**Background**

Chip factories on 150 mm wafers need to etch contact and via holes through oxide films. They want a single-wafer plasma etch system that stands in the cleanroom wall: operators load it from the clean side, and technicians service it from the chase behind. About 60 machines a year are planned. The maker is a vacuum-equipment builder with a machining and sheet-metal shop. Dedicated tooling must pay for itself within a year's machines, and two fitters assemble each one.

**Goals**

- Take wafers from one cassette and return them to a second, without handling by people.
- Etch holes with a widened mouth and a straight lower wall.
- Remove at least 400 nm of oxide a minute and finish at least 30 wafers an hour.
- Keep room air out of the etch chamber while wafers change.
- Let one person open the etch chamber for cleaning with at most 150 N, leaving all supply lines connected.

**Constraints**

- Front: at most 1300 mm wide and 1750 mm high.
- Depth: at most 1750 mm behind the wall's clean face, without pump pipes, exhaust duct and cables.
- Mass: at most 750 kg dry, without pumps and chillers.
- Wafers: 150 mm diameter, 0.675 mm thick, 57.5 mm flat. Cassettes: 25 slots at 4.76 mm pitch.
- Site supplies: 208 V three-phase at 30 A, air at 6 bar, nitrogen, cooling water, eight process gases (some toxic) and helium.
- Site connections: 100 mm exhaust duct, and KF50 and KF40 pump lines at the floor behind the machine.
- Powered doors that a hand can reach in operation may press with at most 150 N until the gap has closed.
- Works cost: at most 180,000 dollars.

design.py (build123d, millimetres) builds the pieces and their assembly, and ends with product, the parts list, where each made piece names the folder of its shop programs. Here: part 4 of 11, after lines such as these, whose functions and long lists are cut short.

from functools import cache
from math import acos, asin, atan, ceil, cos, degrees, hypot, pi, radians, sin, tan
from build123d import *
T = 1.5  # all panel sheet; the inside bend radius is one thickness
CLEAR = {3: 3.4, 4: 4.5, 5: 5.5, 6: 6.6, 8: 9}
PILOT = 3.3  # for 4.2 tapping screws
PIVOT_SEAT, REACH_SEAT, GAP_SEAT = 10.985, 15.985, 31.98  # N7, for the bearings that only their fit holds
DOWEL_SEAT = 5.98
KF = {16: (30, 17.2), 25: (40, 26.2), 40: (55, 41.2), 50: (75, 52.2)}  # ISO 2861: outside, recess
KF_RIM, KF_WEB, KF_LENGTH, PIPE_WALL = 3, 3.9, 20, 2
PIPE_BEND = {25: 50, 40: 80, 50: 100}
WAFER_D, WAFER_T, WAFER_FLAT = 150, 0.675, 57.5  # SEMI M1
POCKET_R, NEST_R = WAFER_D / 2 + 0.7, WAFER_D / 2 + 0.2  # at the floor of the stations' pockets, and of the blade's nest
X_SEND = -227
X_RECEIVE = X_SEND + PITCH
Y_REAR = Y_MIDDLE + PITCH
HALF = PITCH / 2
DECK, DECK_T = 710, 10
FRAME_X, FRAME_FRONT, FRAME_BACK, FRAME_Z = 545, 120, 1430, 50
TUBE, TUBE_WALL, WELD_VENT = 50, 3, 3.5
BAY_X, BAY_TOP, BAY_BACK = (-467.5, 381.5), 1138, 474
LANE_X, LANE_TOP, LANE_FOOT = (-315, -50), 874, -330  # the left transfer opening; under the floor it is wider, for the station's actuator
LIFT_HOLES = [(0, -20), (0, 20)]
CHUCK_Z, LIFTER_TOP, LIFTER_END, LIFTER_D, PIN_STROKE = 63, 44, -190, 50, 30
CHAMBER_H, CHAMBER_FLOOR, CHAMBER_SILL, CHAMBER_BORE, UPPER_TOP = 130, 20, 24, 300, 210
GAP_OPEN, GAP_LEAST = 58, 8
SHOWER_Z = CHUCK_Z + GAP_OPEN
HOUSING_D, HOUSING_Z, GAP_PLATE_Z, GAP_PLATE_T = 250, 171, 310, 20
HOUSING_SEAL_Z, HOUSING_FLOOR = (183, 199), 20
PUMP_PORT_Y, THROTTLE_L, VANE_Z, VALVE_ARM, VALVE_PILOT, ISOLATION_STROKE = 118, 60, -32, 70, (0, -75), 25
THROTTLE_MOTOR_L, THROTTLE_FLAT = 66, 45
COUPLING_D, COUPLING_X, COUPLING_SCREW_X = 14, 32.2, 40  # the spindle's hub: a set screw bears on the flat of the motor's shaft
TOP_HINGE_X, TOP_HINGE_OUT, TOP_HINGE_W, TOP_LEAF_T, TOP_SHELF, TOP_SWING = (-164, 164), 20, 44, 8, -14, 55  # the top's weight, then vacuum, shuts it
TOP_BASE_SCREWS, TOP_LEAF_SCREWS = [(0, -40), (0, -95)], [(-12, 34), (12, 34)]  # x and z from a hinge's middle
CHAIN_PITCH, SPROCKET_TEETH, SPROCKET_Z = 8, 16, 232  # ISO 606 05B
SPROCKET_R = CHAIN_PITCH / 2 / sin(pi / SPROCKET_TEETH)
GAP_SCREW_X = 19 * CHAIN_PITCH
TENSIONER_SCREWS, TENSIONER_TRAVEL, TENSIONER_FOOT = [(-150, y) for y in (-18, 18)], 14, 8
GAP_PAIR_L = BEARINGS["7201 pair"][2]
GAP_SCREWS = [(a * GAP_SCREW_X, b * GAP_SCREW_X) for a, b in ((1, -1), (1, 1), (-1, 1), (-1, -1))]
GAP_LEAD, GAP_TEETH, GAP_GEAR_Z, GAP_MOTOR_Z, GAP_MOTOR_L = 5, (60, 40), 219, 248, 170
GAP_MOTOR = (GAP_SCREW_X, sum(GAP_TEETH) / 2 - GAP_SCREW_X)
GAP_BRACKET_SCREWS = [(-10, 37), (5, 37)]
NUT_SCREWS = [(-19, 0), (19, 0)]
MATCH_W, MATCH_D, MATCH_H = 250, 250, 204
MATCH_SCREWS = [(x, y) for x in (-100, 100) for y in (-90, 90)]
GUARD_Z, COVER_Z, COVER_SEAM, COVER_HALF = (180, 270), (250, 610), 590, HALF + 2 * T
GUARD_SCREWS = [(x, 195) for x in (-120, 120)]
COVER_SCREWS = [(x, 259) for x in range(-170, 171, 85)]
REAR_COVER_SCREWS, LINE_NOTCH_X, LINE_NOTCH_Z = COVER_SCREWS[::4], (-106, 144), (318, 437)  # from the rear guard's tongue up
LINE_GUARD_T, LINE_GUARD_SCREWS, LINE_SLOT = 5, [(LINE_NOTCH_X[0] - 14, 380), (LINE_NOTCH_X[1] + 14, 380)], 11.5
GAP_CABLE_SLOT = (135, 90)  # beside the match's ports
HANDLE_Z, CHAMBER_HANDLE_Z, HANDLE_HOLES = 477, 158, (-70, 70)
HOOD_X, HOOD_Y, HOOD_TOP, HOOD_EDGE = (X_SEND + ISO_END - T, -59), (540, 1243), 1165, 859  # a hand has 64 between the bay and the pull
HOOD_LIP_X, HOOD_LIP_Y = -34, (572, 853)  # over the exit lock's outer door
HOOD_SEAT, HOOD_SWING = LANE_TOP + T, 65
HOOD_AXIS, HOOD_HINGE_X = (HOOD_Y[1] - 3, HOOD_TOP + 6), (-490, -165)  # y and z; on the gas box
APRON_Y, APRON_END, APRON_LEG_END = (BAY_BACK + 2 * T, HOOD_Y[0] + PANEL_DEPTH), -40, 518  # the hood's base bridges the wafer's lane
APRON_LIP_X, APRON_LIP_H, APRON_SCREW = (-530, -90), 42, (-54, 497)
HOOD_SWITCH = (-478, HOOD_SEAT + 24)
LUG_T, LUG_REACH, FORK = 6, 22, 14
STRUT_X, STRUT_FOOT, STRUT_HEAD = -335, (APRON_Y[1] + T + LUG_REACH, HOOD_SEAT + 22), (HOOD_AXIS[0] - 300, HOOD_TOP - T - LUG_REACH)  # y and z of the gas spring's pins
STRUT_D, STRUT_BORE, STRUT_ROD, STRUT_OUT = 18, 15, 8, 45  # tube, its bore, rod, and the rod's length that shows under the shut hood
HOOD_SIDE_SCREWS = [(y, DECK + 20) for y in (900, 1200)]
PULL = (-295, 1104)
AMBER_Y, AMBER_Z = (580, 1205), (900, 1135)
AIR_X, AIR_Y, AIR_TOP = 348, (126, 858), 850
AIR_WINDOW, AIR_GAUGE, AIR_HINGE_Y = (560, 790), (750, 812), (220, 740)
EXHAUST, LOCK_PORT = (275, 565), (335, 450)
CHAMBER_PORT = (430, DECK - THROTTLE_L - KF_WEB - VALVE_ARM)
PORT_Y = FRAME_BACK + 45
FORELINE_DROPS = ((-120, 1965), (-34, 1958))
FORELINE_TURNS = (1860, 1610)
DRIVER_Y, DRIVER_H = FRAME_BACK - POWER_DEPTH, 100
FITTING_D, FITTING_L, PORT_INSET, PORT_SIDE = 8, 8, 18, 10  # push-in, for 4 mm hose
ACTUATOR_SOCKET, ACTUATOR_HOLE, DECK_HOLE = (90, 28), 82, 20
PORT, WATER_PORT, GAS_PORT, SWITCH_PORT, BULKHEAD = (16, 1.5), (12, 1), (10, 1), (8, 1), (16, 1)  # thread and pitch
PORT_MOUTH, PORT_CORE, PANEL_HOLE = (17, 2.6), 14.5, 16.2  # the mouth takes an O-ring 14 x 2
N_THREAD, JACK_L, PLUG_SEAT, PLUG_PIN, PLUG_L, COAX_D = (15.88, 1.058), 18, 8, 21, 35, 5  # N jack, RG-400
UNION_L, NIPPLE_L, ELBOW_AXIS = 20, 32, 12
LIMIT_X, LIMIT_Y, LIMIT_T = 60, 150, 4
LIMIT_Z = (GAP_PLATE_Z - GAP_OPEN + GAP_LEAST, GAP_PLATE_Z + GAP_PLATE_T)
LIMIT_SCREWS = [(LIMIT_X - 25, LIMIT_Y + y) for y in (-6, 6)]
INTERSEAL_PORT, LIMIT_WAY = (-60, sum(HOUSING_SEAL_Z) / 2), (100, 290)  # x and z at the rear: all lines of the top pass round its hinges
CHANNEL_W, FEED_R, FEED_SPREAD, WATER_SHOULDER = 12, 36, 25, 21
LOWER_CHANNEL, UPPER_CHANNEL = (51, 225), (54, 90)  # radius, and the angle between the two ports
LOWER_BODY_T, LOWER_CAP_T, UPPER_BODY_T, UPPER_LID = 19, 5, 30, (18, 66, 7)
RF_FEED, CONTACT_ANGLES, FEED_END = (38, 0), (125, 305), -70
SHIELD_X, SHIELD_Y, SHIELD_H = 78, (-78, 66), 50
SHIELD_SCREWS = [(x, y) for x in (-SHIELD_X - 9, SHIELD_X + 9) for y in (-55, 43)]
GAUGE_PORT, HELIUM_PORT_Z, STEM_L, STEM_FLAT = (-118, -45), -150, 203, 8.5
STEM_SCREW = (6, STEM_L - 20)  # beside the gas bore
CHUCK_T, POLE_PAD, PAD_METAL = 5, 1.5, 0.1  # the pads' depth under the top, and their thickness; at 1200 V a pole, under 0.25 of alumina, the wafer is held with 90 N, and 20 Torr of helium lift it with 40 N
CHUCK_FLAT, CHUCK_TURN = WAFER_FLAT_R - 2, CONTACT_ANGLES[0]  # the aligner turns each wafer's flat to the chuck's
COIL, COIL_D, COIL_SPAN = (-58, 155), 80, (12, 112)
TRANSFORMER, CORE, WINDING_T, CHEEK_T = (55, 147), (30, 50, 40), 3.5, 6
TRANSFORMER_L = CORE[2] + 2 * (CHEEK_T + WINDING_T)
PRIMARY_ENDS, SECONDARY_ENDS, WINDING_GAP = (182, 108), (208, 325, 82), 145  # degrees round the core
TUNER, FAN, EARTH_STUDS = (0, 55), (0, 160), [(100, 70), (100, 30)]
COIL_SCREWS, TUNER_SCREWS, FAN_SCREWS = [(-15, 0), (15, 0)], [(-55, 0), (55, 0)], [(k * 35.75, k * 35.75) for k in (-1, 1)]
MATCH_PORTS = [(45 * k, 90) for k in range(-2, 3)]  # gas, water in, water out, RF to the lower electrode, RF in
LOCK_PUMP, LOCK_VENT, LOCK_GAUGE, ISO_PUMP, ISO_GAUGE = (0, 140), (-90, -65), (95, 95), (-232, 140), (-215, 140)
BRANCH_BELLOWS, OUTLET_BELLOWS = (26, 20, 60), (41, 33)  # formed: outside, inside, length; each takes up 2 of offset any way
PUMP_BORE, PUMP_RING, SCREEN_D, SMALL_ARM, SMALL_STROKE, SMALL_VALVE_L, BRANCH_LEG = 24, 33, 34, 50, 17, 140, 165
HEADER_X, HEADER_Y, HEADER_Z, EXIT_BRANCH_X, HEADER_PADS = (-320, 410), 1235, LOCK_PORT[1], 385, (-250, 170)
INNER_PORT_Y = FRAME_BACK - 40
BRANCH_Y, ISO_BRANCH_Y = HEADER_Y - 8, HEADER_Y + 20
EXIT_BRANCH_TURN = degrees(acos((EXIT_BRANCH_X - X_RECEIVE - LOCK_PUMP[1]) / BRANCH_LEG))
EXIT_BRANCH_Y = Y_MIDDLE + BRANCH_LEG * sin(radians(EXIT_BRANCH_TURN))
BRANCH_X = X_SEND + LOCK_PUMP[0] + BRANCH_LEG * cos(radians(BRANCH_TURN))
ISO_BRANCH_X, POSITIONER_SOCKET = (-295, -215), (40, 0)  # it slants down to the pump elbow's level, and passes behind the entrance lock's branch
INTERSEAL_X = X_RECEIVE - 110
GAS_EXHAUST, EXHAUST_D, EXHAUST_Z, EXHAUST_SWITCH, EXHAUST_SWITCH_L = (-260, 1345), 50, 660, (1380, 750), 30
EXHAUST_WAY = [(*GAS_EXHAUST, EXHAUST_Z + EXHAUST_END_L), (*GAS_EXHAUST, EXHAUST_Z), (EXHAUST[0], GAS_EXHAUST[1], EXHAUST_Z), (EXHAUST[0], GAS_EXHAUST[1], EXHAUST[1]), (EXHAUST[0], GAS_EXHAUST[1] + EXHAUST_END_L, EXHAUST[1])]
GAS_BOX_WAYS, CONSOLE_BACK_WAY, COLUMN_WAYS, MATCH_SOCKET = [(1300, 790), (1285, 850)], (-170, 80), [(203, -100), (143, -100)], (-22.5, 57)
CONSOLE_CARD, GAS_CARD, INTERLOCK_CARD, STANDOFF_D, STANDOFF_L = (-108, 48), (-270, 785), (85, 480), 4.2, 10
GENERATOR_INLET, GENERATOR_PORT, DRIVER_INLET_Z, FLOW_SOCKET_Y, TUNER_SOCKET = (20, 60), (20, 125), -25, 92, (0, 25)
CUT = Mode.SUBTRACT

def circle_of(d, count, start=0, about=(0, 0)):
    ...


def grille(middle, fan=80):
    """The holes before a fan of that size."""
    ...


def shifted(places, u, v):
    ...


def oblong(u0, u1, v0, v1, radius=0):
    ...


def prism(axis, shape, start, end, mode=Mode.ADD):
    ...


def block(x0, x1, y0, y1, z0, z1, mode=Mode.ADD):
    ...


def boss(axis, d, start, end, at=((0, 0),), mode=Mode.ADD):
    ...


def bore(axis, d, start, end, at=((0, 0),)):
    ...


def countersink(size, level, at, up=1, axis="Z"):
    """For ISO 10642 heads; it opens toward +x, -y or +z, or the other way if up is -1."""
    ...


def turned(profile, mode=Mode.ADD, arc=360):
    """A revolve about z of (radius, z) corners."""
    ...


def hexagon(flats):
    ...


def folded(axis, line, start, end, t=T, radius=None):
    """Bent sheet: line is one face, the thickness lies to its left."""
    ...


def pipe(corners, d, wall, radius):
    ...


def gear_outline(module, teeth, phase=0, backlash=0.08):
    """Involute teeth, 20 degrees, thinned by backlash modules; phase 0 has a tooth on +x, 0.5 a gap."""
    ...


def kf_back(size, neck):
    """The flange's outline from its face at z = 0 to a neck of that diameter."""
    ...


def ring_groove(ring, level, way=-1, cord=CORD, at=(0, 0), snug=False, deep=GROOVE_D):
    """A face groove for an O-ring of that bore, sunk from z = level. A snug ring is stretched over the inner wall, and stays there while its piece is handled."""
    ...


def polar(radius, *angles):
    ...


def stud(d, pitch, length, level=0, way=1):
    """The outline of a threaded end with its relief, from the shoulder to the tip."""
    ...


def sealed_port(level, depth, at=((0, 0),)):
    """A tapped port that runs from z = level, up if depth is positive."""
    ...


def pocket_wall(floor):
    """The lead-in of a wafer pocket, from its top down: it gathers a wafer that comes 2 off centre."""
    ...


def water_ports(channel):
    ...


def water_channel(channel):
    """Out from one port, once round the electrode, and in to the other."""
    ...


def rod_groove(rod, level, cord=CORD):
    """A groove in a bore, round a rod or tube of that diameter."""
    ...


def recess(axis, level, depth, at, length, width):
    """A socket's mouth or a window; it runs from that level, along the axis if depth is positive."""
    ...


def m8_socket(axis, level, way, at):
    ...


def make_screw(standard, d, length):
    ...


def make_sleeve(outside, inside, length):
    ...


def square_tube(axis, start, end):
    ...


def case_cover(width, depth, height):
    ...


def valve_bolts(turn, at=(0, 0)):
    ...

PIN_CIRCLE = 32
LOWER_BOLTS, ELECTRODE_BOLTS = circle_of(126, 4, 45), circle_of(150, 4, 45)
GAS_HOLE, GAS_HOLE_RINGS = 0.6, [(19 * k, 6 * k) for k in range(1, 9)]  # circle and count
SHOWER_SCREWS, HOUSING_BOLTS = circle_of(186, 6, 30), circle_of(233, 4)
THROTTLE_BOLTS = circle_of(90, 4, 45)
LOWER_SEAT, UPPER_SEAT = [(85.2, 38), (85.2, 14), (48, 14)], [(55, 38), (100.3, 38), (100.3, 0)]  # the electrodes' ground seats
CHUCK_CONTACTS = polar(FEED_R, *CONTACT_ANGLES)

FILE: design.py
def make_feed_shield():
    x, (front, back) = SHIELD_X, SHIELD_Y
    with BuildPart() as part:
        folded("Y", [(-x - 17, -T), (-x, -T), (-x, -SHIELD_H), (x, -SHIELD_H), (x, -T), (x + 17, -T)], front + 2 * T, back - 2 * T)
        folded("X", [(front, 0), (front, -SHIELD_H), (back, -SHIELD_H), (back, 0)], 2 * T - x, x - 2 * T)
        bore("Z", CLEAR[4], -T, 0, SHIELD_SCREWS)
        for d, at in ((LIFTER_D + 1, [(0, 0)]), (17, water_ports(LOWER_CHANNEL)), (13, CHUCK_CONTACTS), (PANEL_HOLE, [RF_FEED])):
            bore("Z", d, -SHIELD_H, T - SHIELD_H, at)
    return part.part


def make_gauge_nipple():
    """KF16 at z = 0."""
    with BuildPart() as part:
        turned([(5, 2.5), *kf_back(16, 20), (10, NIPPLE_L - 10), (12, NIPPLE_L - 8), (12, NIPPLE_L), *stud(*PORT, 11, NIPPLE_L), (5, NIPPLE_L + 11)])
        for side in (-1, 1):
            block(side * 11, side * 13, -8, 8, NIPPLE_L - 10, NIPPLE_L, CUT)
    return part.part


def make_manometer():
    with BuildPart() as part:
        turned([(0, 36), (5, 36), (5, 2.5), *kf_back(16, 13), (6.5, 28), (28, 28), (28, 115, 3), (0, 115)])
        boss("Z", 12, 115, 121)
        m8_socket("Z", 121, -1, (0, 0))
    return part.part


CHUCK_D = WAFER_D - 4
CHUCK_PINS, POLE_HOLES = circle_of(PIN_CIRCLE, 3, -CHUCK_TURN), polar(FEED_R, 0, 180)  # the chuck has its flat at +y, and a pole on each side of it


def make_electrostatic_chuck():
    """One alumina puck, fired with two printed tungsten half rings 0.25 under its top; a via leads from each to a metallised pad in its underside. The poles aren't drawn."""
    floor = CHUCK_T - 0.05
    with BuildPart() as part:
        boss("Z", CHUCK_D, 0, CHUCK_T)
        block(-CHUCK_D, CHUCK_D, CHUCK_FLAT, CHUCK_D, 0, CHUCK_T, CUT)
        bore("Z", 3.5, 0, CHUCK_T, CHUCK_PINS)
        bore("Z", 4.5, 0, CHUCK_T - POLE_PAD, POLE_HOLES)
        for radius in (30, 62):  # helium grooves
            turned(oblong(radius - 0.75, radius + 0.75, floor, CHUCK_T), CUT)
        with PolarLocations(0, 3, -CHUCK_TURN):
            block(16, 62, -0.75, 0.75, floor, CHUCK_T, CUT)
    return part.part


EDGE_RING = [(CHUCK_D / 2 + 0.2, 0), (92, 0), (92, CHUCK_T + 3), *pocket_wall(CHUCK_T), (POCKET_R, CHUCK_T - 0.2), (CHUCK_D / 2 + 0.2, CHUCK_T - 0.2)]


def make_edge_ring():
    """Its ledge follows the chuck's flat, which keys it."""
    with BuildPart() as part:
        turned(EDGE_RING)
        block(-30, 30, CHUCK_FLAT + 0.2, CHUCK_D / 2 + 1, 0, CHUCK_T - 0.2)
    return part.part


def make_insulating_bush():
    with BuildPart() as part:
        turned([(3.2, -19.5), (4.5, -19.5), (4.5, 0), (8, 0), (8, 5), (3.2, 5)])
    return part.part


def make_upper_chamber():
    height = UPPER_TOP - CHAMBER_H
    with BuildPart() as part:
        block(-HALF, HALF, -HALF, HALF, 0, height)
        chamfer(part.edges().filter_by(Axis.Z), 2)
        bore("Z", HOUSING_D, 0, height)
        for level in HOUSING_SEAL_Z:
            rod_groove(HOUSING_D, level - CHAMBER_H, 5)
        bore("Z", GAP_SEAT, height - GAP_PAIR_L, height, GAP_SCREWS)
        bore("Z", 26, height - GAP_PAIR_L - 3, height, GAP_SCREWS)
        bore("Z", 4, height - 12, height, LIMIT_SCREWS)
        between = sum(HOUSING_SEAL_Z) / 2 - CHAMBER_H  # the room between the two seals is pumped
        bore("Z", HOUSING_D + 3, between - 2, between + 2)
        bore("Y", 3.8, 0, HALF, [(INTERSEAL_PORT[0], between)])
        bore("Y", GAS_PORT[0], HALF - 11, HALF, [(INTERSEAL_PORT[0], between)])
        bore("Z", 5, height - 16, height, shifted(GAP_BRACKET_SCREWS, *GAP_MOTOR) + TENSIONER_SCREWS)
        bore("Y", 8, HALF - 20, HALF, [hole for x in TOP_HINGE_X for hole in shifted(TOP_LEAF_SCREWS, x, 0)])
        bore("X", 6, HALF - 14, HALF, [(y, CHAMBER_HANDLE_Z - CHAMBER_H) for y in HANDLE_HOLES])
        for side in (-1, 1):
            bore("Y", 4, side * (HALF - 12), side * HALF, shifted(GUARD_SCREWS, 0, -CHAMBER_H))
    return part.part


def make_showerhead():
    with BuildPart() as part:
        turned([(0, 0), (100, 0), (100, 8), (81, 8), (81, 4), (0, 4)])
        bore("Z", GAS_HOLE, 0, 4, [at for ring in GAS_HOLE_RINGS for at in circle_of(*ring)])
        bore("Z", CLEAR[4], 0, 8, SHOWER_SCREWS)
        countersink(4, 0, SHOWER_SCREWS, -1)
    return part.part


def make_vented_screw():
    """Of the showerhead's own alloy and coat, so that no steel meets the plasma."""
    with BuildPart() as part:
        add(make_screw("ISO10642", 4, 16))
        bore("Z", 1, -16, 0)
    return part.part


def make_gas_baffle():
    with BuildPart() as part:
        turned([(0, 3), (81, 3), (81, 0), (84.9, 0), (84.9, 5), (0, 5)])
        bore("Z", 2, 3, 5, circle_of(40, 6) + circle_of(90, 12) + circle_of(140, 12, 15))
    return part.part


def make_upper_electrode():
    inner, outer, lid = UPPER_LID
    with BuildPart() as part:
        turned([(85, 0), (100, 0), (100, UPPER_BODY_T), (0, UPPER_BODY_T), (0, 12), (81, 12), (81, 10), (85, 10)])
        turned(oblong(inner, outer, UPPER_BODY_T - lid, UPPER_BODY_T), CUT)
        prism("Z", water_channel(UPPER_CHANNEL), 15, UPPER_BODY_T - lid, CUT)
        sealed_port(UPPER_BODY_T, -20)
        bore("Z", 4, 0, 12, SHOWER_SCREWS)
        bore("Z", 6, UPPER_BODY_T - 14.5, UPPER_BODY_T, ELECTRODE_BOLTS)
        ring_groove(180, UPPER_BODY_T)
    return part.part


def make_upper_electrode_lid():
    """Vacuum-brazed over the water channel."""
    inner, outer, thickness = UPPER_LID
    with BuildPart() as part:
        turned(oblong(inner + 0.05, outer - 0.05, 0, thickness))
        bore("Z", WATER_PORT[0], 0, thickness, water_ports(UPPER_CHANNEL))
    return part.part


def make_electrode_stem():
    """It carries both the gas and the RF current down to the upper electrode."""
    with BuildPart() as part:
        turned([(0, -14), *stud(*PORT, 14, way=-1)[::-1], (13, 0), (13, STEM_L - 1), (12, STEM_L), (0, STEM_L)])
        bore("Z", 5, -14, STEM_L)
        bore("Z", GAS_PORT[0], STEM_L - 11, STEM_L)
        for side in (-1, 1):
            block(side * STEM_FLAT, side * 14, -10, 10, STEM_L - 28, STEM_L, CUT)
        bore("X", 4, -STEM_FLAT, STEM_FLAT, [STEM_SCREW])
    return part.part


def make_upper_insulator():
    height = HOUSING_Z - SHOWER_Z
    with BuildPart() as part:
        turned([(123, 0), (123, height), (55, height), *UPPER_SEAT])
        bore("Z", 7, 38, height, ELECTRODE_BOLTS)
    return part.part


def make_electrode_housing():
    height, radius = GAP_PLATE_Z - HOUSING_Z, HOUSING_D / 2 - 0.1
    with BuildPart() as part:
        turned([(60, 0), (radius - 1, 0), (radius, 3), (radius, height), (108, height), (108, HOUSING_FLOOR), (60, HOUSING_FLOOR)])
        bore("Z", 9.1, 0, HOUSING_FLOOR, ELECTRODE_BOLTS)
        ring_groove(180, 0, 1)
        bore("Z", 6, height - 16, height, HOUSING_BOLTS)
    return part.part


# ---- Gap drive
def make_gap_plate():
    x, y = GAP_MOTOR
    with BuildPart() as part:
        prism("Z", oblong(-180, 180, -180, 180, 8), 0, GAP_PLATE_T)
        prism("Z", oblong(x - 23, 200, y - 23, y + 23, 10), 0, GAP_PLATE_T, CUT)
        bore("Z", 120, 0, GAP_PLATE_T)
        bore("Z", 28.1, 0, GAP_PLATE_T, GAP_SCREWS)
        prism("Z", oblong(LIMIT_X - 11, LIMIT_X + 80, LIMIT_Y - 16, HALF, 6), 0, GAP_PLATE_T, CUT)  # its edge passes the limit switches
        bore("Z", CLEAR[5], 0, GAP_PLATE_T, [p for at in GAP_SCREWS for p in shifted(NUT_SCREWS, *at)])
        bore("Z", CLEAR[6], 0, GAP_PLATE_T, HOUSING_BOLTS)
        bore("Z", 11, GAP_PLATE_T - 11, GAP_PLATE_T, HOUSING_BOLTS)
        bore("Z", 4, GAP_PLATE_T - 12, GAP_PLATE_T, MATCH_SCREWS)
    return part.part


NUT_Z = GAP_PLATE_Z - 10
GAP_SHOULDER = NUT_Z - (GAP_OPEN - GAP_LEAST)
GAP_SCREW_TOP = NUT_Z + 42


def make_gap_screw():
    with BuildPart() as part:
        boss("Z", 12, UPPER_TOP - GAP_PAIR_L - GAP_SHOULDER, 0)
        boss("Z", 16, 0, GAP_SCREW_TOP - GAP_SHOULDER)
        block(5.5, 6, -4, 4, UPPER_TOP + 1 - GAP_SHOULDER, -1, CUT)
        bore("Z", 5, GAP_SCREW_TOP - GAP_SHOULDER - 12, GAP_SCREW_TOP - GAP_SHOULDER)
    return part.part


def make_gap_nut():
    with BuildPart() as part:
        turned([(8.03, 0), (24, 0), (24, 10), (14, 10), (14, 42), (8.03, 42)])
        bore("Z", 5, 0, 10, NUT_SCREWS)
    return part.part


def make_gap_stop():
    return make_sleeve(24, CLEAR[5], 4)


def make_sprocket_spacer():
    return make_sleeve(16.5, 12.1, SPROCKET_Z - UPPER_TOP)


def make_sprocket():
    with BuildPart() as part:
        boss("Z", 2 * SPROCKET_R + 2, 0, 2.8)
        bore("Z", 5.1, 0, 2.8, circle_of(2 * SPROCKET_R, SPROCKET_TEETH))
        boss("Z", 27, 2.8, GAP_SHOULDER - SPROCKET_Z)
        bore("Z", 12, 0, 20)
        bore("X", 5, 0, 14, [(0, 12)])
    return part.part


def make_gap_chain():
    reach = GAP_SCREW_X + SPROCKET_R
    quarter = [(reach, y) for y in range(-GAP_SCREW_X, GAP_SCREW_X, CHAIN_PITCH)] + circle_of(2 * SPROCKET_R, SPROCKET_TEETH, 0, GAP_SCREWS[1])[:SPROCKET_TEETH // 4]
    with BuildPart() as part:
        with BuildSketch(Plane.XY.offset(-1.6), Plane.XY.offset(2.9)):  # the side plates as two bands
            RectangleRounded(2 * reach + 7, 2 * reach + 7, SPROCKET_R + 3.5)
            RectangleRounded(2 * reach - 7, 2 * reach - 7, SPROCKET_R - 3.5, mode=CUT)
        extrude(amount=1.5)
        boss("Z", 5, -0.1, 2.9, [p for x, y in quarter for p in ((x, y), (-y, x), (-x, -y), (y, -x))])
    return part.part


def make_gap_gear():
    with BuildPart() as part:
        prism("Z", gear_outline(1, GAP_TEETH[0]), 0, 8)
        boss("Z", 27, -8, 0)
        boss("Z", 16.5, UPPER_TOP - GAP_GEAR_Z, SPROCKET_Z - GAP_GEAR_Z)
        bore("Z", 12, -20, 20)
        bore("X", 5, 0, 14, [(0, -4)])
    return part.part


def make_gap_pinion():
    with BuildPart() as part:
        prism("Z", gear_outline(1, GAP_TEETH[1], 0.5), 0, 9)
        boss("Z", 23, -8, 0)
        bore("Z", 8, -8, 9)
        bore("X", 5, 0, 12, [(0, -4)])
    return part.part


def make_gap_motor_bracket():
    height = GAP_MOTOR_Z - UPPER_TOP
    with BuildPart() as part:
        block(-18, 12, 26, 46, -height, 0)
        block(-21, 21, -21, 46, -8, 0)
        bore("Z", 12, -8, 0)
        bore("Z", CLEAR[3], -8, 0, circle_of(32, 4, 45))
        bore("Z", 6.5, -8, -5, circle_of(32, 4, 45))
        bore("Z", CLEAR[5], -height, 0, GAP_BRACKET_SCREWS)
        bore("Z", 10, 20 - height, 0, GAP_BRACKET_SCREWS)
    return part.part


def make_chain_tensioner():
    """A shoe that is slid against the chain's back along its slots, and clamped."""
    back, (x, _) = -GAP_SCREW_X - SPROCKET_R - 3.5, TENSIONER_SCREWS[0]
    with BuildPart() as part:
        prism("Z", oblong(back - 11, x + 9, -30, 30, 3), 0, TENSIONER_FOOT)
        prism("Z", [(back - 11, -27), (back - 5, -27), (back, -10, 40), (back, 10, 40), (back - 5, 27), (back - 11, 27)], TENSIONER_FOOT, SPROCKET_Z + 8 - UPPER_TOP)
        with BuildSketch():
            with Locations(*shifted(TENSIONER_SCREWS, -TENSIONER_TRAVEL / 2, 0)):
                SlotCenterToCenter(TENSIONER_TRAVEL, CLEAR[5])
        extrude(amount=TENSIONER_FOOT, mode=CUT)
    return part.part


def make_top_hinge_base():
    """About its pin, along x. A spring stands in each of its two barrels."""
    half, wall = TOP_HINGE_W / 2, -TOP_HINGE_OUT
    with BuildPart() as part:
        block(-half, half, wall, wall + TOP_LEAF_T, -120, TOP_SHELF)
        block(-half, half, wall, 12, -28, TOP_SHELF)
        boss("Z", 22, -120, -16, [(-19, 7), (19, 7)])
        for side in (-1, 1):
            prism("X", [(-10, TOP_SHELF), (10, TOP_SHELF), (10, 10, 9), (-10, 10, 9)], side * 14, side * half)
        boss("X", 12, -half, half)
        bore("Y", CLEAR[8], wall, wall + TOP_LEAF_T, TOP_BASE_SCREWS)
    return part.part


def make_top_hinge_leaf():
    """Its heel comes down on the base's shelf when the top is open."""
    half, wall = TOP_HINGE_W / 2, -TOP_HINGE_OUT
    root, heel = (Vector(0, y, TOP_SHELF).rotate(Axis.X, TOP_SWING) for y in (-5, 12))
    with BuildPart() as part:
        block(-half, half, wall, wall + TOP_LEAF_T, 3, 45)
        prism("X", [(wall, 3), (-8, -12, 8), (root.Y, root.Z, 10), (heel.Y, heel.Z), (10, 13, 8), (wall, 24)], -13.9, 13.9)
        bore("X", 12.06, -half, half)
        bore("Y", CLEAR[8], wall, wall + TOP_LEAF_T, TOP_LEAF_SCREWS)
    return part.part


def make_limit_bracket():
    with BuildPart() as part:
        folded("Y", [(LIMIT_X - 33, UPPER_TOP), (LIMIT_X, UPPER_TOP), (LIMIT_X, LIMIT_Z[1] + 10)], LIMIT_Y - 13, LIMIT_Y + 13, LIMIT_T)
        bore("Z", CLEAR[4], UPPER_TOP, UPPER_TOP + LIMIT_T, LIMIT_SCREWS)
        bore("X", SWITCH_PORT[0], LIMIT_X - LIMIT_T, LIMIT_X, [(LIMIT_Y, z) for z in LIMIT_Z])
    return part.part


MATCH_COVER_SCREWS = [(-55, 12), (55, 12)]


def make_match_case():
    with BuildPart() as part:
        x, y = MATCH_W / 2, MATCH_D / 2
        folded("X", [(-y, MATCH_H), (-y, 0), (y, 0), (y, MATCH_H)], 2 * T - x, x - 2 * T)
        folded("Y", [(-x, 20), (-x, 0), (x, 0), (x, 20)], 2 * T - y, y - 2 * T)
        bore("Z", 120, 0, T)
        bore("Z", CLEAR[4], 0, T, MATCH_SCREWS)
        bore("X", PILOT, -x, x, MATCH_COVER_SCREWS)
        for size, at in ((4, shifted(TUNER_SCREWS, *TUNER)), (5, shifted(COIL_SCREWS, *COIL)), (6, [TRANSFORMER] + EARTH_STUDS)):
            bore("Y", CLEAR[size], -MATCH_D / 2, T - MATCH_D / 2, at)
        for d, at in ((PANEL_HOLE, MATCH_PORTS), (CLEAR[4], shifted(FAN_SCREWS, *FAN)), (8, grille(FAN)), (22.3, [MATCH_SOCKET])):
            bore("Y", d, MATCH_D / 2 - T, MATCH_D / 2, at)
    return part.part


def make_match_cover():
    with BuildPart() as part:
        case_cover(MATCH_W, MATCH_D, MATCH_H)
        bore("X", CLEAR[4], -MATCH_W, MATCH_W, MATCH_COVER_SCREWS)
        for y in range(-100, -20, 12):
            prism("X", oblong(y, y + 5, 105, 185, 2), -MATCH_W, MATCH_W, CUT)
    return part.part


# ---- RF match: a tapped series coil sets the phase, and a transformer drives the two electrodes against each other
def make_coil_former():
    start, end = COIL_SPAN
    with BuildPart() as part:
        turned([(0, 0), (43, 0), (43, start), (COIL_D / 2, start), (COIL_D / 2, end), (43, end), (43, end + 8), (32, end + 8), (32, 16), (0, 16)])
        bore("Z", 5, 0, 16, COIL_SCREWS)
    return part.part


def make_series_coil():
    return make_sleeve(COIL_D + 6, COIL_D, COIL_SPAN[1] - COIL_SPAN[0])


def make_transformer_core():
    inner, outer, height = CORE
    with BuildPart() as part:
        turned(oblong(inner, outer, 0, height, 2))
    return part.part


def make_transformer_winding():
    """The primary's turns lie between the secondary's; a gap at the rim keeps the first turn from the last."""
    inner, outer, height = CORE
    with BuildPart() as part:
        turned(oblong(inner - WINDING_T, outer + WINDING_T, -WINDING_T, height + WINDING_T, 2 + WINDING_T))
        turned(oblong(inner, outer, 0, height, 2), CUT)
        with Locations(Rot(0, 0, WINDING_GAP)):
            block(outer - 1, outer + 2 * WINDING_T, -2, 2, 3, height - 3, CUT)
    return part.part


def make_transformer_cheek():
    """The hubs of the two cheeks meet inside the core and take the bolt's force."""
    spigot, middle = CORE[0] - WINDING_T - 0.3, TRANSFORMER_L / 2
    with BuildPart() as part:
        turned([(CLEAR[6] / 2, 0), (40, 0), (40, CHEEK_T), (spigot, CHEEK_T), (spigot, CHEEK_T + 8), (12, CHEEK_T + 8), (12, middle), (CLEAR[6] / 2, middle)])
    return part.part


def make_tuner():
    with BuildPart() as part:
        prism("Z", oblong(-75, 75, -25, 25, 3), 0, 45)
        bore("Z", 4, 0, 10, TUNER_SCREWS)
        recess("X", -75, 6.2, TUNER_SOCKET, 10.4, 7.4)
    return part.part


def make_fan(size, depth, holes):
    half = size / 2
    with BuildPart() as part:
        prism("Z", oblong(-half, half, -half, half, 4), 0, depth)
        bore("Z", size - 4, 0, depth)
        boss("Z", 0.4 * size, 2, depth)
        with PolarLocations(0, 4, 20):
            block(0, half - 1, -2, 2, depth - 3, depth)
        bore("Z", PILOT, 0, depth, holes)
    return part.part


def make_rf_jack():
    """N jack for a panel whose outer face is at z = 0."""
    with BuildPart() as part:
        prism("Z", hexagon(19), 0, 3)
        boss("Z", N_THREAD[0], 3, JACK_L)
        boss("Z", BULKHEAD[0], -9, 0)
        boss("Z", 3, -17, -9)
        turned(oblong(1.5, 4.1, JACK_L - 9, JACK_L), CUT)
    return part.part


def make_rf_plug():
    """Its gland clamps the cable's jacket behind the soldered pin."""
    with BuildPart() as part:
        turned([(0, JACK_L), (N_THREAD[0] / 2, JACK_L), (N_THREAD[0] / 2, PLUG_SEAT), (10, PLUG_SEAT), (10, 24), (7, 26), (7, PLUG_L), (0, PLUG_L)])
        bore("Z", COAX_D, PLUG_PIN, PLUG_L)
    return part.part


# ---- Hose fittings; each bears on z = 0
def make_union(port, passage, stud_length=7):
    with BuildPart() as part:
        boss("Z", port, -stud_length, 0)
        prism("Z", hexagon(port + 4), 0, 7)
        boss("Z", port + 2, 7, UNION_L)
        bore("Z", passage, -stud_length, UNION_L)
    return part.part


def make_elbow_union():
    with BuildPart() as part:
        boss("Z", GAS_PORT[0], -7, 0)
        block(-7, 7, -7, 7, 0, ELBOW_AXIS + 7)
        boss("X", 12, 7, UNION_L, [(0, ELBOW_AXIS)])
        bore("Z", 4.6, -7, ELBOW_AXIS + 3)
        bore("X", 4.4, 0, UNION_L, [(0, ELBOW_AXIS)])
    return part.part

def make_bulkhead():
    with BuildPart() as part:
        prism("Z", hexagon(19), 0, 5)
        boss("Z", BULKHEAD[0], -9, 0)
        boss("Z", 14, -UNION_L, UNION_L)
        bore("Z", 7, -UNION_L, UNION_L)
    return part.part


# ---- Pump lines
def make_throttle_body():
    with BuildPart() as part:
        axis, flange, floor = THROTTLE_L + VANE_Z, THROTTLE_L - 8, COUPLING_X - 0.2
        turned([(25, 2.5)] + kf_back(50, 57) + [(28.5, axis - 12), (51, axis - 12), (51, THROTTLE_L), (25, THROTTLE_L)])
        block(THROTTLE_FLAT, 51, -30, 30, axis - 12, THROTTLE_L, CUT)
        with BuildSketch(Plane.XY.offset(flange)):
            with PolarLocations(51, 4, 45):
                SlotCenterToCenter(12, 11)  # for the bolts' heads
        extrude(amount=axis - 12 - flange, mode=CUT)
        bore("X", 8, -32, floor, [(0, axis)])
        with Locations(Pos(-32, 0, axis) * WAYS["-X"]):
            Cone(3.9, 0, 2.3, align=(Align.CENTER, Align.CENTER, Align.MIN), mode=CUT)  # the drill's point
        bore("X", 11.3, floor - 2.6, floor, [(0, axis)])
        bore("X", COUPLING_D + 2, floor, THROTTLE_FLAT, [(0, axis)])
        bore("Z", 4.5, axis - 12, axis, [(COUPLING_SCREW_X, 0)])  # for the set screw's key
        ring_groove(58, THROTTLE_L, snug=True)
        bore("X", 3, THROTTLE_FLAT - 8, THROTTLE_FLAT, [(v, axis) for _, v in LIFT_HOLES])
        bore("Z", CLEAR[5], flange, THROTTLE_L, THROTTLE_BOLTS)
    return part.part


VANE_SCREWS, SPINDLE_D, SPINDLE_BORE, SPINDLE_X = [(-11, 0), (11, 0)], 7.94, 5.03, (-31.5, THROTTLE_FLAT - 0.3)


def make_throttle_spindle():
    end = SPINDLE_X[1]
    with BuildPart() as part:
        boss("X", SPINDLE_D, *SPINDLE_X)
        boss("X", COUPLING_D, COUPLING_X, end)
        block(-25, 25, -4, 4, -4, T / 2, CUT)
        bore("X", SPINDLE_BORE, end - 9.5, end)
        bore("Z", 3, 0, 4, VANE_SCREWS)
        bore("Z", 3, -COUPLING_D / 2, 0, [(COUPLING_SCREW_X, 0)])
    return part.part


def make_throttle_vane():
    with BuildPart() as part:
        boss("Z", 49.6, -T / 2, T / 2)
        bore("Z", CLEAR[3], -T, T, VANE_SCREWS)
    return part.part


def make_isolation_valve():
    """A KF50 angle valve: inlet up, outlet toward +x, actuator below."""
    with BuildPart() as port:
        turned([(0, 2.5)] + kf_back(50, 54) + [(27, VALVE_ARM), (0, VALVE_ARM)])
    with BuildPart() as part:
        prism("Z", oblong(-39, 39, -39, 39, 10), -130, 38)
        boss("X", FITTING_D, -39 - FITTING_L, -39, [VALVE_PILOT])
        add([Rot(0, angle, 0) * Pos(0, 0, -VALVE_ARM) * port.part for angle in (180, -90)])
        bore("Z", 64, -30, 30)
        bore("Z", 48, 30, VALVE_ARM)
        bore("X", 48, 0, VALVE_ARM)
        bore("Z", 12.06, -70, -30)
        bore("Z", 50, -105, -70)
    return part.part


def make_isolation_poppet():
    with BuildPart() as part:
        turned([(0, -80), (24.95, -80), (24.95, -70.5), (6, -70.5), (6, 24), (28, 24), (28, 30), (0, 30)])
    return part.part


def weld_flange(size):
    with BuildPart() as part:
        turned([(size / 2 - PIPE_WALL, 2.5)] + kf_back(size, size) + [(size / 2, KF_LENGTH), (size / 2 - PIPE_WALL, KF_LENGTH)])
    return part.part


def make_kf50_flange():
    return weld_flange(50)


def make_kf40_flange():
    return weld_flange(40)


def make_centring_ring(size):
    lip = KF[size][1] - 0.2
    with BuildPart() as part:
        boss("Z", lip, -KF_WEB / 2 - 2, KF_WEB / 2 + 2)
        boss("Z", lip + 12, -KF_WEB / 2, KF_WEB / 2)
        bore("Z", lip - 2, -5, 5)
    return part.part


def make_clamp_half(size):
    rim, inside = KF[size][0] / 2, KF[size][1] / 2 + 4
    flank = lambda r: KF_WEB / 2 + KF_RIM + (rim - r) * tan(radians(15))
    with BuildPart() as part:
        turned([(inside, flank(inside)), (rim + 2, flank(rim + 2)), (rim + 2, -flank(rim + 2)), (inside, -flank(inside)), (inside, -9), (rim + 7, -9, 3), (rim + 7, 9, 3), (inside, 9)], arc=180)
        for side in (-1, 1):
            block(side * (rim + 4), side * (rim + 16), 0, 7, -6, 6)
    return part.part


VALVE_AT = (X_RECEIVE, Y_REAR + PUMP_PORT_Y, CHAMBER_PORT[1])
PUMP_ELBOW_WAY = [(VALVE_AT[0] + VALVE_ARM + KF_WEB + KF_LENGTH - CHAMBER_PORT[0], 0, 0), (0, 0, 0), (0, PORT_Y - KF_LENGTH - VALVE_AT[1], 0)]
CHAMBER_FORELINE_WAY, LOCK_FORELINE_WAY = (
    [(0, KF_WEB + KF_LENGTH, 0), (0, turn - PORT_Y, 0), (x - port[0], y - PORT_Y, 0), (x - port[0], y - PORT_Y, KF_LENGTH - port[1])]
    for port, turn, (x, y) in zip((CHAMBER_PORT, LOCK_PORT), FORELINE_TURNS, FORELINE_DROPS))


def make_pump_elbow():
    with BuildPart() as part:
        pipe(PUMP_ELBOW_WAY, 50, PIPE_WALL, PIPE_BEND[50])
        bore("X", 25, -50, -15, [(ISO_BRANCH_Y - VALVE_AT[1], 0)])
    return part.part


def make_chamber_foreline():
    with BuildPart() as part:
        pipe(CHAMBER_FORELINE_WAY, 50, PIPE_WALL, PIPE_BEND[50])
    return part.part


def make_lock_foreline():
    with BuildPart() as part:
        pipe(LOCK_FORELINE_WAY, 40, PIPE_WALL, PIPE_BEND[40])
    return part.part


def make_lock_stub():
    return make_sleeve(40, 40 - 2 * PIPE_WALL, PORT_Y - INNER_PORT_Y - 2 * KF_LENGTH)


def make_lock_valve():
    """A KF25 angle valve that bolts under a floor: outlet toward +x, actuator below."""
    with BuildPart() as port:
        turned([(0, 2.5)] + kf_back(25, 28) + [(14, SMALL_ARM), (0, SMALL_ARM)])
    with BuildPart() as part:
        turned([(0, -SMALL_VALVE_L), (23, -SMALL_VALVE_L, 3), (23, -8), (35, -8), (35, 0), (0, 0)])
        boss("Z", FITTING_D, -SMALL_VALVE_L - FITTING_L, -SMALL_VALVE_L)
        add(Pos(SMALL_ARM, 0, -SMALL_ARM) * Rot(0, -90, 0) * port.part)
        for d, low, high in ((PUMP_BORE, -30, 0), (38, -66, -30), (8.06, -95, -66), (32, -103 - SMALL_STROKE, -95)):
            bore("Z", d, low, high)
        bore("X", 22, 0, SMALL_ARM, [(0, -SMALL_ARM)])
        bore("Z", CLEAR[5], -8, 0, valve_bolts(0))
        ring_groove(PUMP_RING, 0, snug=True)
    return part.part


def make_control_valve():
    """Its positioner holds the poppet at any lift, and so the isotropic chamber at its pressure."""
    with BuildPart() as part:
        add(make_lock_valve())
        prism("Z", oblong(20, 55, -18, 18, 3), 2 - SMALL_VALVE_L, -92)
        m8_socket("Z", 2 - SMALL_VALVE_L, 1, POSITIONER_SOCKET)
    return part.part


def make_lock_poppet():
    with BuildPart() as part:
        turned([(0, -103), (15.95, -103), (15.95, -95.5), (4, -95.5), (4, -35), (15, -35), (15, -30), (0, -30)])
    return part.part


def make_kf25_flange():
    return weld_flange(25)


BRANCH_START, BRANCH_Z = BRANCH_LEG - SMALL_ARM - KF_WEB - KF_LENGTH, DECK - SMALL_ARM
LOCK_BRANCH_WAY = [(-BRANCH_START, 0, 0), (0, 0, 0), (0, 0, HEADER_Z + TUBE / 2 + BRANCH_BELLOWS[2] - BRANCH_Z)]
EXIT_BRANCH_WAY = [(*polar(-BRANCH_START, EXIT_BRANCH_TURN)[0], 0), (0, 0, 0), (0, 0, HEADER_Z - BRANCH_Z), (0, HEADER_Y - TUBE / 2 - BRANCH_BELLOWS[2] - EXIT_BRANCH_Y, HEADER_Z - BRANCH_Z)]
ISO_BRANCH_WAY = [(X_SEND + ISO_PUMP[0] + SMALL_ARM + KF_WEB + KF_LENGTH + BRANCH_BELLOWS[2], Y_REAR + ISO_PUMP[1], BRANCH_Z), (ISO_BRANCH_X[0], Y_REAR + ISO_PUMP[1], BRANCH_Z)] + [
    (x, ISO_BRANCH_Y, CHAMBER_PORT[1]) for x in (ISO_BRANCH_X[1], CHAMBER_PORT[0] - 20)]


def make_isotropic_branch():
    """It takes the etch gas to the process pump, apart from the locks' line. Its end is set into the pump elbow."""
    with BuildPart() as part:
        pipe(ISO_BRANCH_WAY, 25, PIPE_WALL, PIPE_BEND[25])
    return part.part


def make_branch_bellows():
    """One in each branch, so that its flange finds its valve."""
    return make_sleeve(*BRANCH_BELLOWS)


def make_lock_branch():
    with BuildPart() as part:
        pipe(LOCK_BRANCH_WAY, 25, PIPE_WALL, PIPE_BEND[25])
    return part.part


def make_exit_branch():
    with BuildPart() as part:
        pipe(EXIT_BRANCH_WAY, 25, PIPE_WALL, PIPE_BEND[25])
    return part.part


def make_lock_header():
    with BuildPart() as part:
        square_tube("X", *HEADER_X)
        bore("Z", 25 - 2 * PIPE_WALL, 0, TUBE, [(BRANCH_X, BRANCH_Y - HEADER_Y)])
        bore("Z", GAS_PORT[0], 0, TUBE, [(INTERSEAL_X, 0)])
        bore("Y", 25 - 2 * PIPE_WALL, -TUBE, 0, [(EXIT_BRANCH_X, 0)])
        bore("Y", 40 - 2 * PIPE_WALL, 0, TUBE, [(LOCK_PORT[0], 0)])
    return part.part


def make_header_cap():
    with BuildPart() as part:
        prism("Z", oblong(1 - TUBE / 2, TUBE / 2 - 1, 1 - TUBE / 2, TUBE / 2 - 1, 3), 0, TUBE_WALL)
    return part.part


def make_header_pad():
    return make_sleeve(25, 4, DRIVER_Y - HEADER_Y - TUBE / 2)


OUTLET_L = INNER_PORT_Y - KF_WEB - KF_LENGTH - HEADER_Y - TUBE / 2


def make_header_outlet():
    """A formed bellows, between the header and the stub in the rear panel."""
    return make_sleeve(*OUTLET_BELLOWS, OUTLET_L)


def make_vent_valve():
    with BuildPart() as part:
        turned([(0, -75 - FITTING_L), (5, -75 - FITTING_L), (5, -75), (16, -75, 2), (16, -20), (0, -20)])
        prism("Z", hexagon(24), -20, 0)
        boss("Z", PORT[0], 0, 12)
        bore("Z", 4, -75 - FITTING_L, 12)
    return part.part


def make_lock_gauge():
    with BuildPart() as part:
        turned([(0, -90), (16, -90, 3), (16, -30), (9, -30), (9, -20), (0, -20)])
        prism("Z", hexagon(24), -20, 0)
        boss("Z", PORT[0], 0, 12)
        bore("Z", 8, -50, 12)
        m8_socket("Z", -90, 1, (0, 0))
    return part.part


def make_relief_valve():
    """With the vent valve stuck open it holds the lock under 70 mbar."""
    with BuildPart() as part:
        turned([(0, -36), (11, -36, 2), (11, -14), (0, -14)])
        prism("Z", hexagon(24), -14, 0)
        boss("Z", PORT[0], 0, 12)
        bore("Z", 11, -18, 12)
        bore("Z", 14, -36, -22)
    return part.part


def make_port_plug():
    with BuildPart() as part:
        boss("Z", PORT[0], -12, 0)
        prism("Z", hexagon(8), -6, 0, CUT)
    return part.part


def exhaust_length(k):
    """One length of the mitred pipe that draws air from the gas box, from its first corner."""
    corners = [Vector(corner) for corner in EXHAUST_WAY]
    ways = [(b - a).normalized() for a, b in zip(corners, corners[1:])]
    before, way, after = (ways[:1] + ways + ways[-1:])[k:k + 3]
    end = corners[k + 1] - corners[k]
    with BuildPart() as part:
        with BuildSketch(Plane(-EXHAUST_D * way, z_dir=way)):
            Circle(EXHAUST_D / 2)
            Circle(EXHAUST_D / 2 - T, mode=CUT)
        extrude(amount=end.length + 2 * EXHAUST_D)
        split(bisect_by=Plane((0, 0, 0), z_dir=before + way))
        split(bisect_by=Plane(end, z_dir=way + after), keep=Keep.BOTTOM)
    return part.part


def make_exhaust_run():
    return exhaust_length(1)


def make_exhaust_drop():
    return exhaust_length(2)


def make_exhaust_end():
    return exhaust_length(3)


def make_exhaust_collar():
    """The rear panel is its floor, and the pipe ends inside it: the duct draws from the gas box alone."""
    return make_sleeve(98, 95, 60)


def make_exhaust_switch():
    """Its case lies in the gas box's suction, and its hollow stud leads to the room."""
    with BuildPart() as part:
        turned([(0, -9), (BULKHEAD[0] / 2, -9), (BULKHEAD[0] / 2, 0), (25, 0), (25, EXHAUST_SWITCH_L, 3), (0, EXHAUST_SWITCH_L)])
        bore("Z", 4, -9, 8)
        bore("Z", 4, EXHAUST_SWITCH_L - 8, EXHAUST_SWITCH_L, [(12, 0)])
    return part.part


def make_exhaust_duct():
    with BuildPart() as part:
        path = pipe([(0, 0, 0), (0, 330, 0), (0, 465, 770)], 99, 0.5, 200)
        hoops = [path.location_at(along / path.length) for along in range(50, int(path.length) - 5, 22)]
        add([place * make_sleeve(104, 98.6, 4) for place in hoops])
    return part.part


# ---- Covers
def make_gap_guard():
    """Front and rear are alike. The tongue shuts the cover's notch under the lines."""
    half, (left, right) = HALF + T, LINE_NOTCH_X
    with BuildPart() as part:
        folded("Z", [(-half, -0.5), (-half, -half), (half, -half), (half, -0.5)], *GUARD_Z)
        block(-right - 8, 8 - left, -half, -HALF, GUARD_Z[1], LINE_NOTCH_Z[0])
        prism("Y", oblong(-INTERSEAL_PORT[0] - 15, 15 - INTERSEAL_PORT[0], 0, UPPER_TOP - 4, 5), -half, -HALF, CUT)
        bore("Y", DECK_HOLE, -half, -HALF, [(-LIMIT_WAY[0], LIMIT_WAY[1])])
        bore("Y", CLEAR[4], -half, -HALF, GUARD_SCREWS)
        bore("Y", PILOT, -half, -HALF, COVER_SCREWS)
    return part.part


def cover_holes(screws=COVER_SCREWS):
    bore("Y", CLEAR[4], -COVER_HALF, COVER_HALF, screws)
    bore("Y", CLEAR[6], -COVER_HALF, COVER_HALF, [(x, HANDLE_Z) for x in HANDLE_HOLES])


def make_chamber_cover():
    low, top = COVER_Z
    with BuildPart() as part:
        folded("X", [(COVER_HALF, COVER_SEAM), (COVER_HALF, top), (-COVER_HALF, top), (-COVER_HALF, low)], -HALF - 2, HALF + 2)
        cover_holes()
    return part.part


def make_chamber_cover_back():
    """Butt-welded under the cover's rear fold, and ground flush."""
    with BuildPart() as part:
        block(-HALF - 2, HALF + 2, COVER_HALF - T, COVER_HALF, COVER_Z[0], COVER_SEAM)
        cover_holes(REAR_COVER_SCREWS)
        prism("Y", oblong(*LINE_NOTCH_X, 0, LINE_NOTCH_Z[1], 10), HALF, COVER_HALF, CUT)  # open below: the cover lifts off the lines to the match
        bore("Y", STANDOFF_D, HALF, COVER_HALF, LINE_GUARD_SCREWS)
    return part.part


def make_line_guard():
    """A comb that is set over the lines once they are connected; no finger passes its slots."""
    with BuildPart() as part:
        prism("Y", oblong(LINE_NOTCH_X[0] - 24, LINE_NOTCH_X[1] + 24, 305, 455, 6), 0, LINE_GUARD_T)
        for x, z in shifted(MATCH_PORTS + [MATCH_SOCKET, GAP_CABLE_SLOT], 0, GAP_PLATE_Z + GAP_PLATE_T):
            prism("Y", oblong(x - LINE_SLOT / 2, x + LINE_SLOT / 2, COVER_Z[0], z + 16, 5), 0, LINE_GUARD_T, CUT)
        bore("Y", CLEAR[3], 0, LINE_GUARD_T, LINE_GUARD_SCREWS)
    return part.part


def make_chamber_cover_side():
    low, top = COVER_Z
    with BuildPart() as part:
        prism("X", [(-COVER_HALF, low), (COVER_HALF, low), (COVER_HALF, top, 2 * T), (-COVER_HALF, top, 2 * T)], 0, T)
    return part.part


def make_handle():
    with BuildPart() as part:
        prism("Y", [(-81, 0), (-59, 0), (-55, 28, 8), (55, 28, 8), (59, 0), (81, 0), (78, 42, 16), (-78, 42, 16)], -12, 12)
        bore("Z", CLEAR[6], 0, 42, [(x, 0) for x in HANDLE_HOLES])
        bore("Z", 11, 10, 42, [(x, 0) for x in HANDLE_HOLES])
    return part.part


def make_hood():
    (left, right), (lip_front, lip_back) = HOOD_X, HOOD_LIP_Y
    with BuildPart() as part:
        folded("Y", [(right, HOOD_EDGE), (right, HOOD_TOP), (left, HOOD_TOP), (left, HOOD_SEAT + 2)], HOOD_Y[0] + T, HOOD_Y[1])
        block(right - T, right, HOOD_Y[0], lip_back + 2, HOOD_EDGE, HOOD_EDGE + 3 * T, CUT)
        block(right - T, right, HOOD_Y[0], lip_front, HOOD_EDGE, HOOD_SEAT + 2, CUT)
        folded("Y", [(HOOD_LIP_X, HOOD_EDGE + T), (right, HOOD_EDGE + T), (right, HOOD_EDGE + 4 * T)], lip_front, lip_back)
        prism("X", oblong(*AMBER_Y, *AMBER_Z, 8), left, left + T, CUT)
    return part.part


def make_hood_front():
    left, right = HOOD_X
    with BuildPart() as part:
        prism("Y", [(left, HOOD_SEAT), (right, HOOD_SEAT), (right, HOOD_TOP, 2 * T), (left, HOOD_TOP, 2 * T)], 0, T)
        block(PULL[0] - 57, PULL[0] + 57, 0, T, PULL[1] - 16, PULL[1] + 16, CUT)
    return part.part


def make_hood_window():
    with BuildPart() as part:
        prism("X", oblong(AMBER_Y[0] - 12, AMBER_Y[1] + 12, AMBER_Z[0] - 12, AMBER_Z[1] + 12, 8), 0, 3)
    return part.part


def make_hood_base():
    """The wall under the hood's left side, and the apron on which its front comes down; the apron's lip carries the switch and the gas spring."""
    left, (front, back) = HOOD_X[0], APRON_Y
    with BuildPart() as part:
        folded("Y", [(APRON_END - 26, DECK), (APRON_END, DECK), (APRON_END, HOOD_SEAT), (left, HOOD_SEAT), (left, DECK)], front, back - 2 * T)
        block(APRON_END - 26, APRON_END, APRON_LEG_END, back, DECK, DECK + 2 * T, CUT)
        block(APRON_END - 3 * T, APRON_END, APRON_LEG_END, back, DECK, HOOD_SEAT, CUT)
        block(left, left + T, back - 2 * T, HOOD_Y[1], DECK, HOOD_SEAT - 3 * T)
        folded("X", [(back - 2 * T, LANE_TOP), (back + T, LANE_TOP), (back + T, HOOD_SEAT + APRON_LIP_H)], *APRON_LIP_X)
        block(left, left + T, front, front + 3 * T, DECK, HOOD_SEAT - 3 * T, CUT)
        folded("Z", [(left, front + 4 * T), (left, front), (BAY_X[0], front)], DECK, HOOD_SEAT - 4 * T)
        bore("X", CLEAR[4], left, left + T, HOOD_SIDE_SCREWS)
        bore("Y", PANEL_HOLE, back, back + T, [HOOD_SWITCH])
        bore("Z", CLEAR[5], DECK, DECK + T, [APRON_SCREW])
    return part.part


def strut_span(swing):
    """From the gas spring's lower pin to its upper one, with the hood so far open."""
    axis = Vector(0, *HOOD_AXIS)
    return axis + (Vector(0, *STRUT_HEAD) - axis).rotate(Axis.X, -swing) - Vector(0, *STRUT_FOOT)


STRUT_L = strut_span(0).length
STRUT_STROKE = strut_span(HOOD_SWING).length - STRUT_L


def make_strut_lug():
    """Welded on by its edge at z = 0."""
    with BuildPart() as part:
        prism("X", [(-18, 0), (18, 0), (10, LUG_REACH + 10, 9), (-10, LUG_REACH + 10, 9)], -LUG_T / 2, LUG_T / 2)
        bore("X", DOWEL_SEAT, -LUG_T, LUG_T, [(0, LUG_REACH)])
    return part.part


def strut_fork(level, way):
    block(-FORK / 2, FORK / 2, -FORK / 2, FORK / 2, level - way * FORK / 2, level + way * 28)
    block(-LUG_T / 2 - 0.1, LUG_T / 2 + 0.1, -FORK, FORK, level - way * FORK, level + way * 16, CUT)
    bore("X", 6.06, -FORK, FORK, [(0, level)])


def make_strut_rod():
    with BuildPart() as part:
        boss("Z", STRUT_ROD, 20, STRUT_OUT + STRUT_STROKE + 20)
        boss("Z", STRUT_BORE - 0.06, STRUT_OUT + STRUT_STROKE + 20, STRUT_OUT + STRUT_STROKE + 32)
        strut_fork(0, 1)
    return part.part


def make_strut_tube():
    with BuildPart() as part:
        boss("Z", STRUT_D, STRUT_OUT, STRUT_L - 26)
        bore("Z", STRUT_ROD + 0.06, STRUT_OUT, STRUT_OUT + 20)
        bore("Z", STRUT_BORE, STRUT_OUT + 20, STRUT_L - 36)
        strut_fork(STRUT_L, -1)
    return part.part


def make_recessed_pull():
    with BuildPart() as part:
        prism("Z", oblong(-63, 63, -21, 21, 2), 0, 2)
        block(-56.9, 56.9, -15.9, 15.9, -22, 0)
        prism("X", [(-16.5, -T), (16.5, -T), (15.9, -6), (-15.9, -6)], -20, 20)  # barbs
        block(-55, 55, -14.4, 14.4, -20, 2, CUT)
    return part.part


def make_air_cover():
    y, z = AIR_WINDOW
    with BuildPart() as part:
        folded("Y", [(FRAME_X - 12, DECK + 1), (FRAME_X - 12, AIR_TOP), (AIR_X, AIR_TOP)], AIR_Y[0], AIR_Y[1] - T)
        block(AIR_X, BAY_X[1] + 3, AIR_Y[0], BAY_BACK + 5, DECK, AIR_TOP, CUT)
        prism("X", oblong(y - 120, y + 120, z - 38, z + 38, 6), FRAME_X - 20, FRAME_X, CUT)
        bore("X", 48, FRAME_X - 20, FRAME_X, [AIR_GAUGE])
    return part.part


def make_air_cover_end():
    with BuildPart() as part:
        prism("Y", [(AIR_X, DECK), (FRAME_X - 30, DECK), (FRAME_X - 12, DECK + 1), (FRAME_X - 12, AIR_TOP, 2 * T), (AIR_X, AIR_TOP)], -T, 0)
    return part.part


def make_air_window():
    with BuildPart() as part:
        prism("X", oblong(-132, 132, -50, 50, 6), -3, 0)
    return part.part


def make_hinge_pin():
    """The two halves of a weld-on hinge; each is welded by its rib, which faces +x."""
    with BuildPart() as part:
        boss("Z", 10, -30, 0)
        block(0, 6, -2, 2, -30, 0)
        boss("Z", 5, 0, 20)
    return part.part
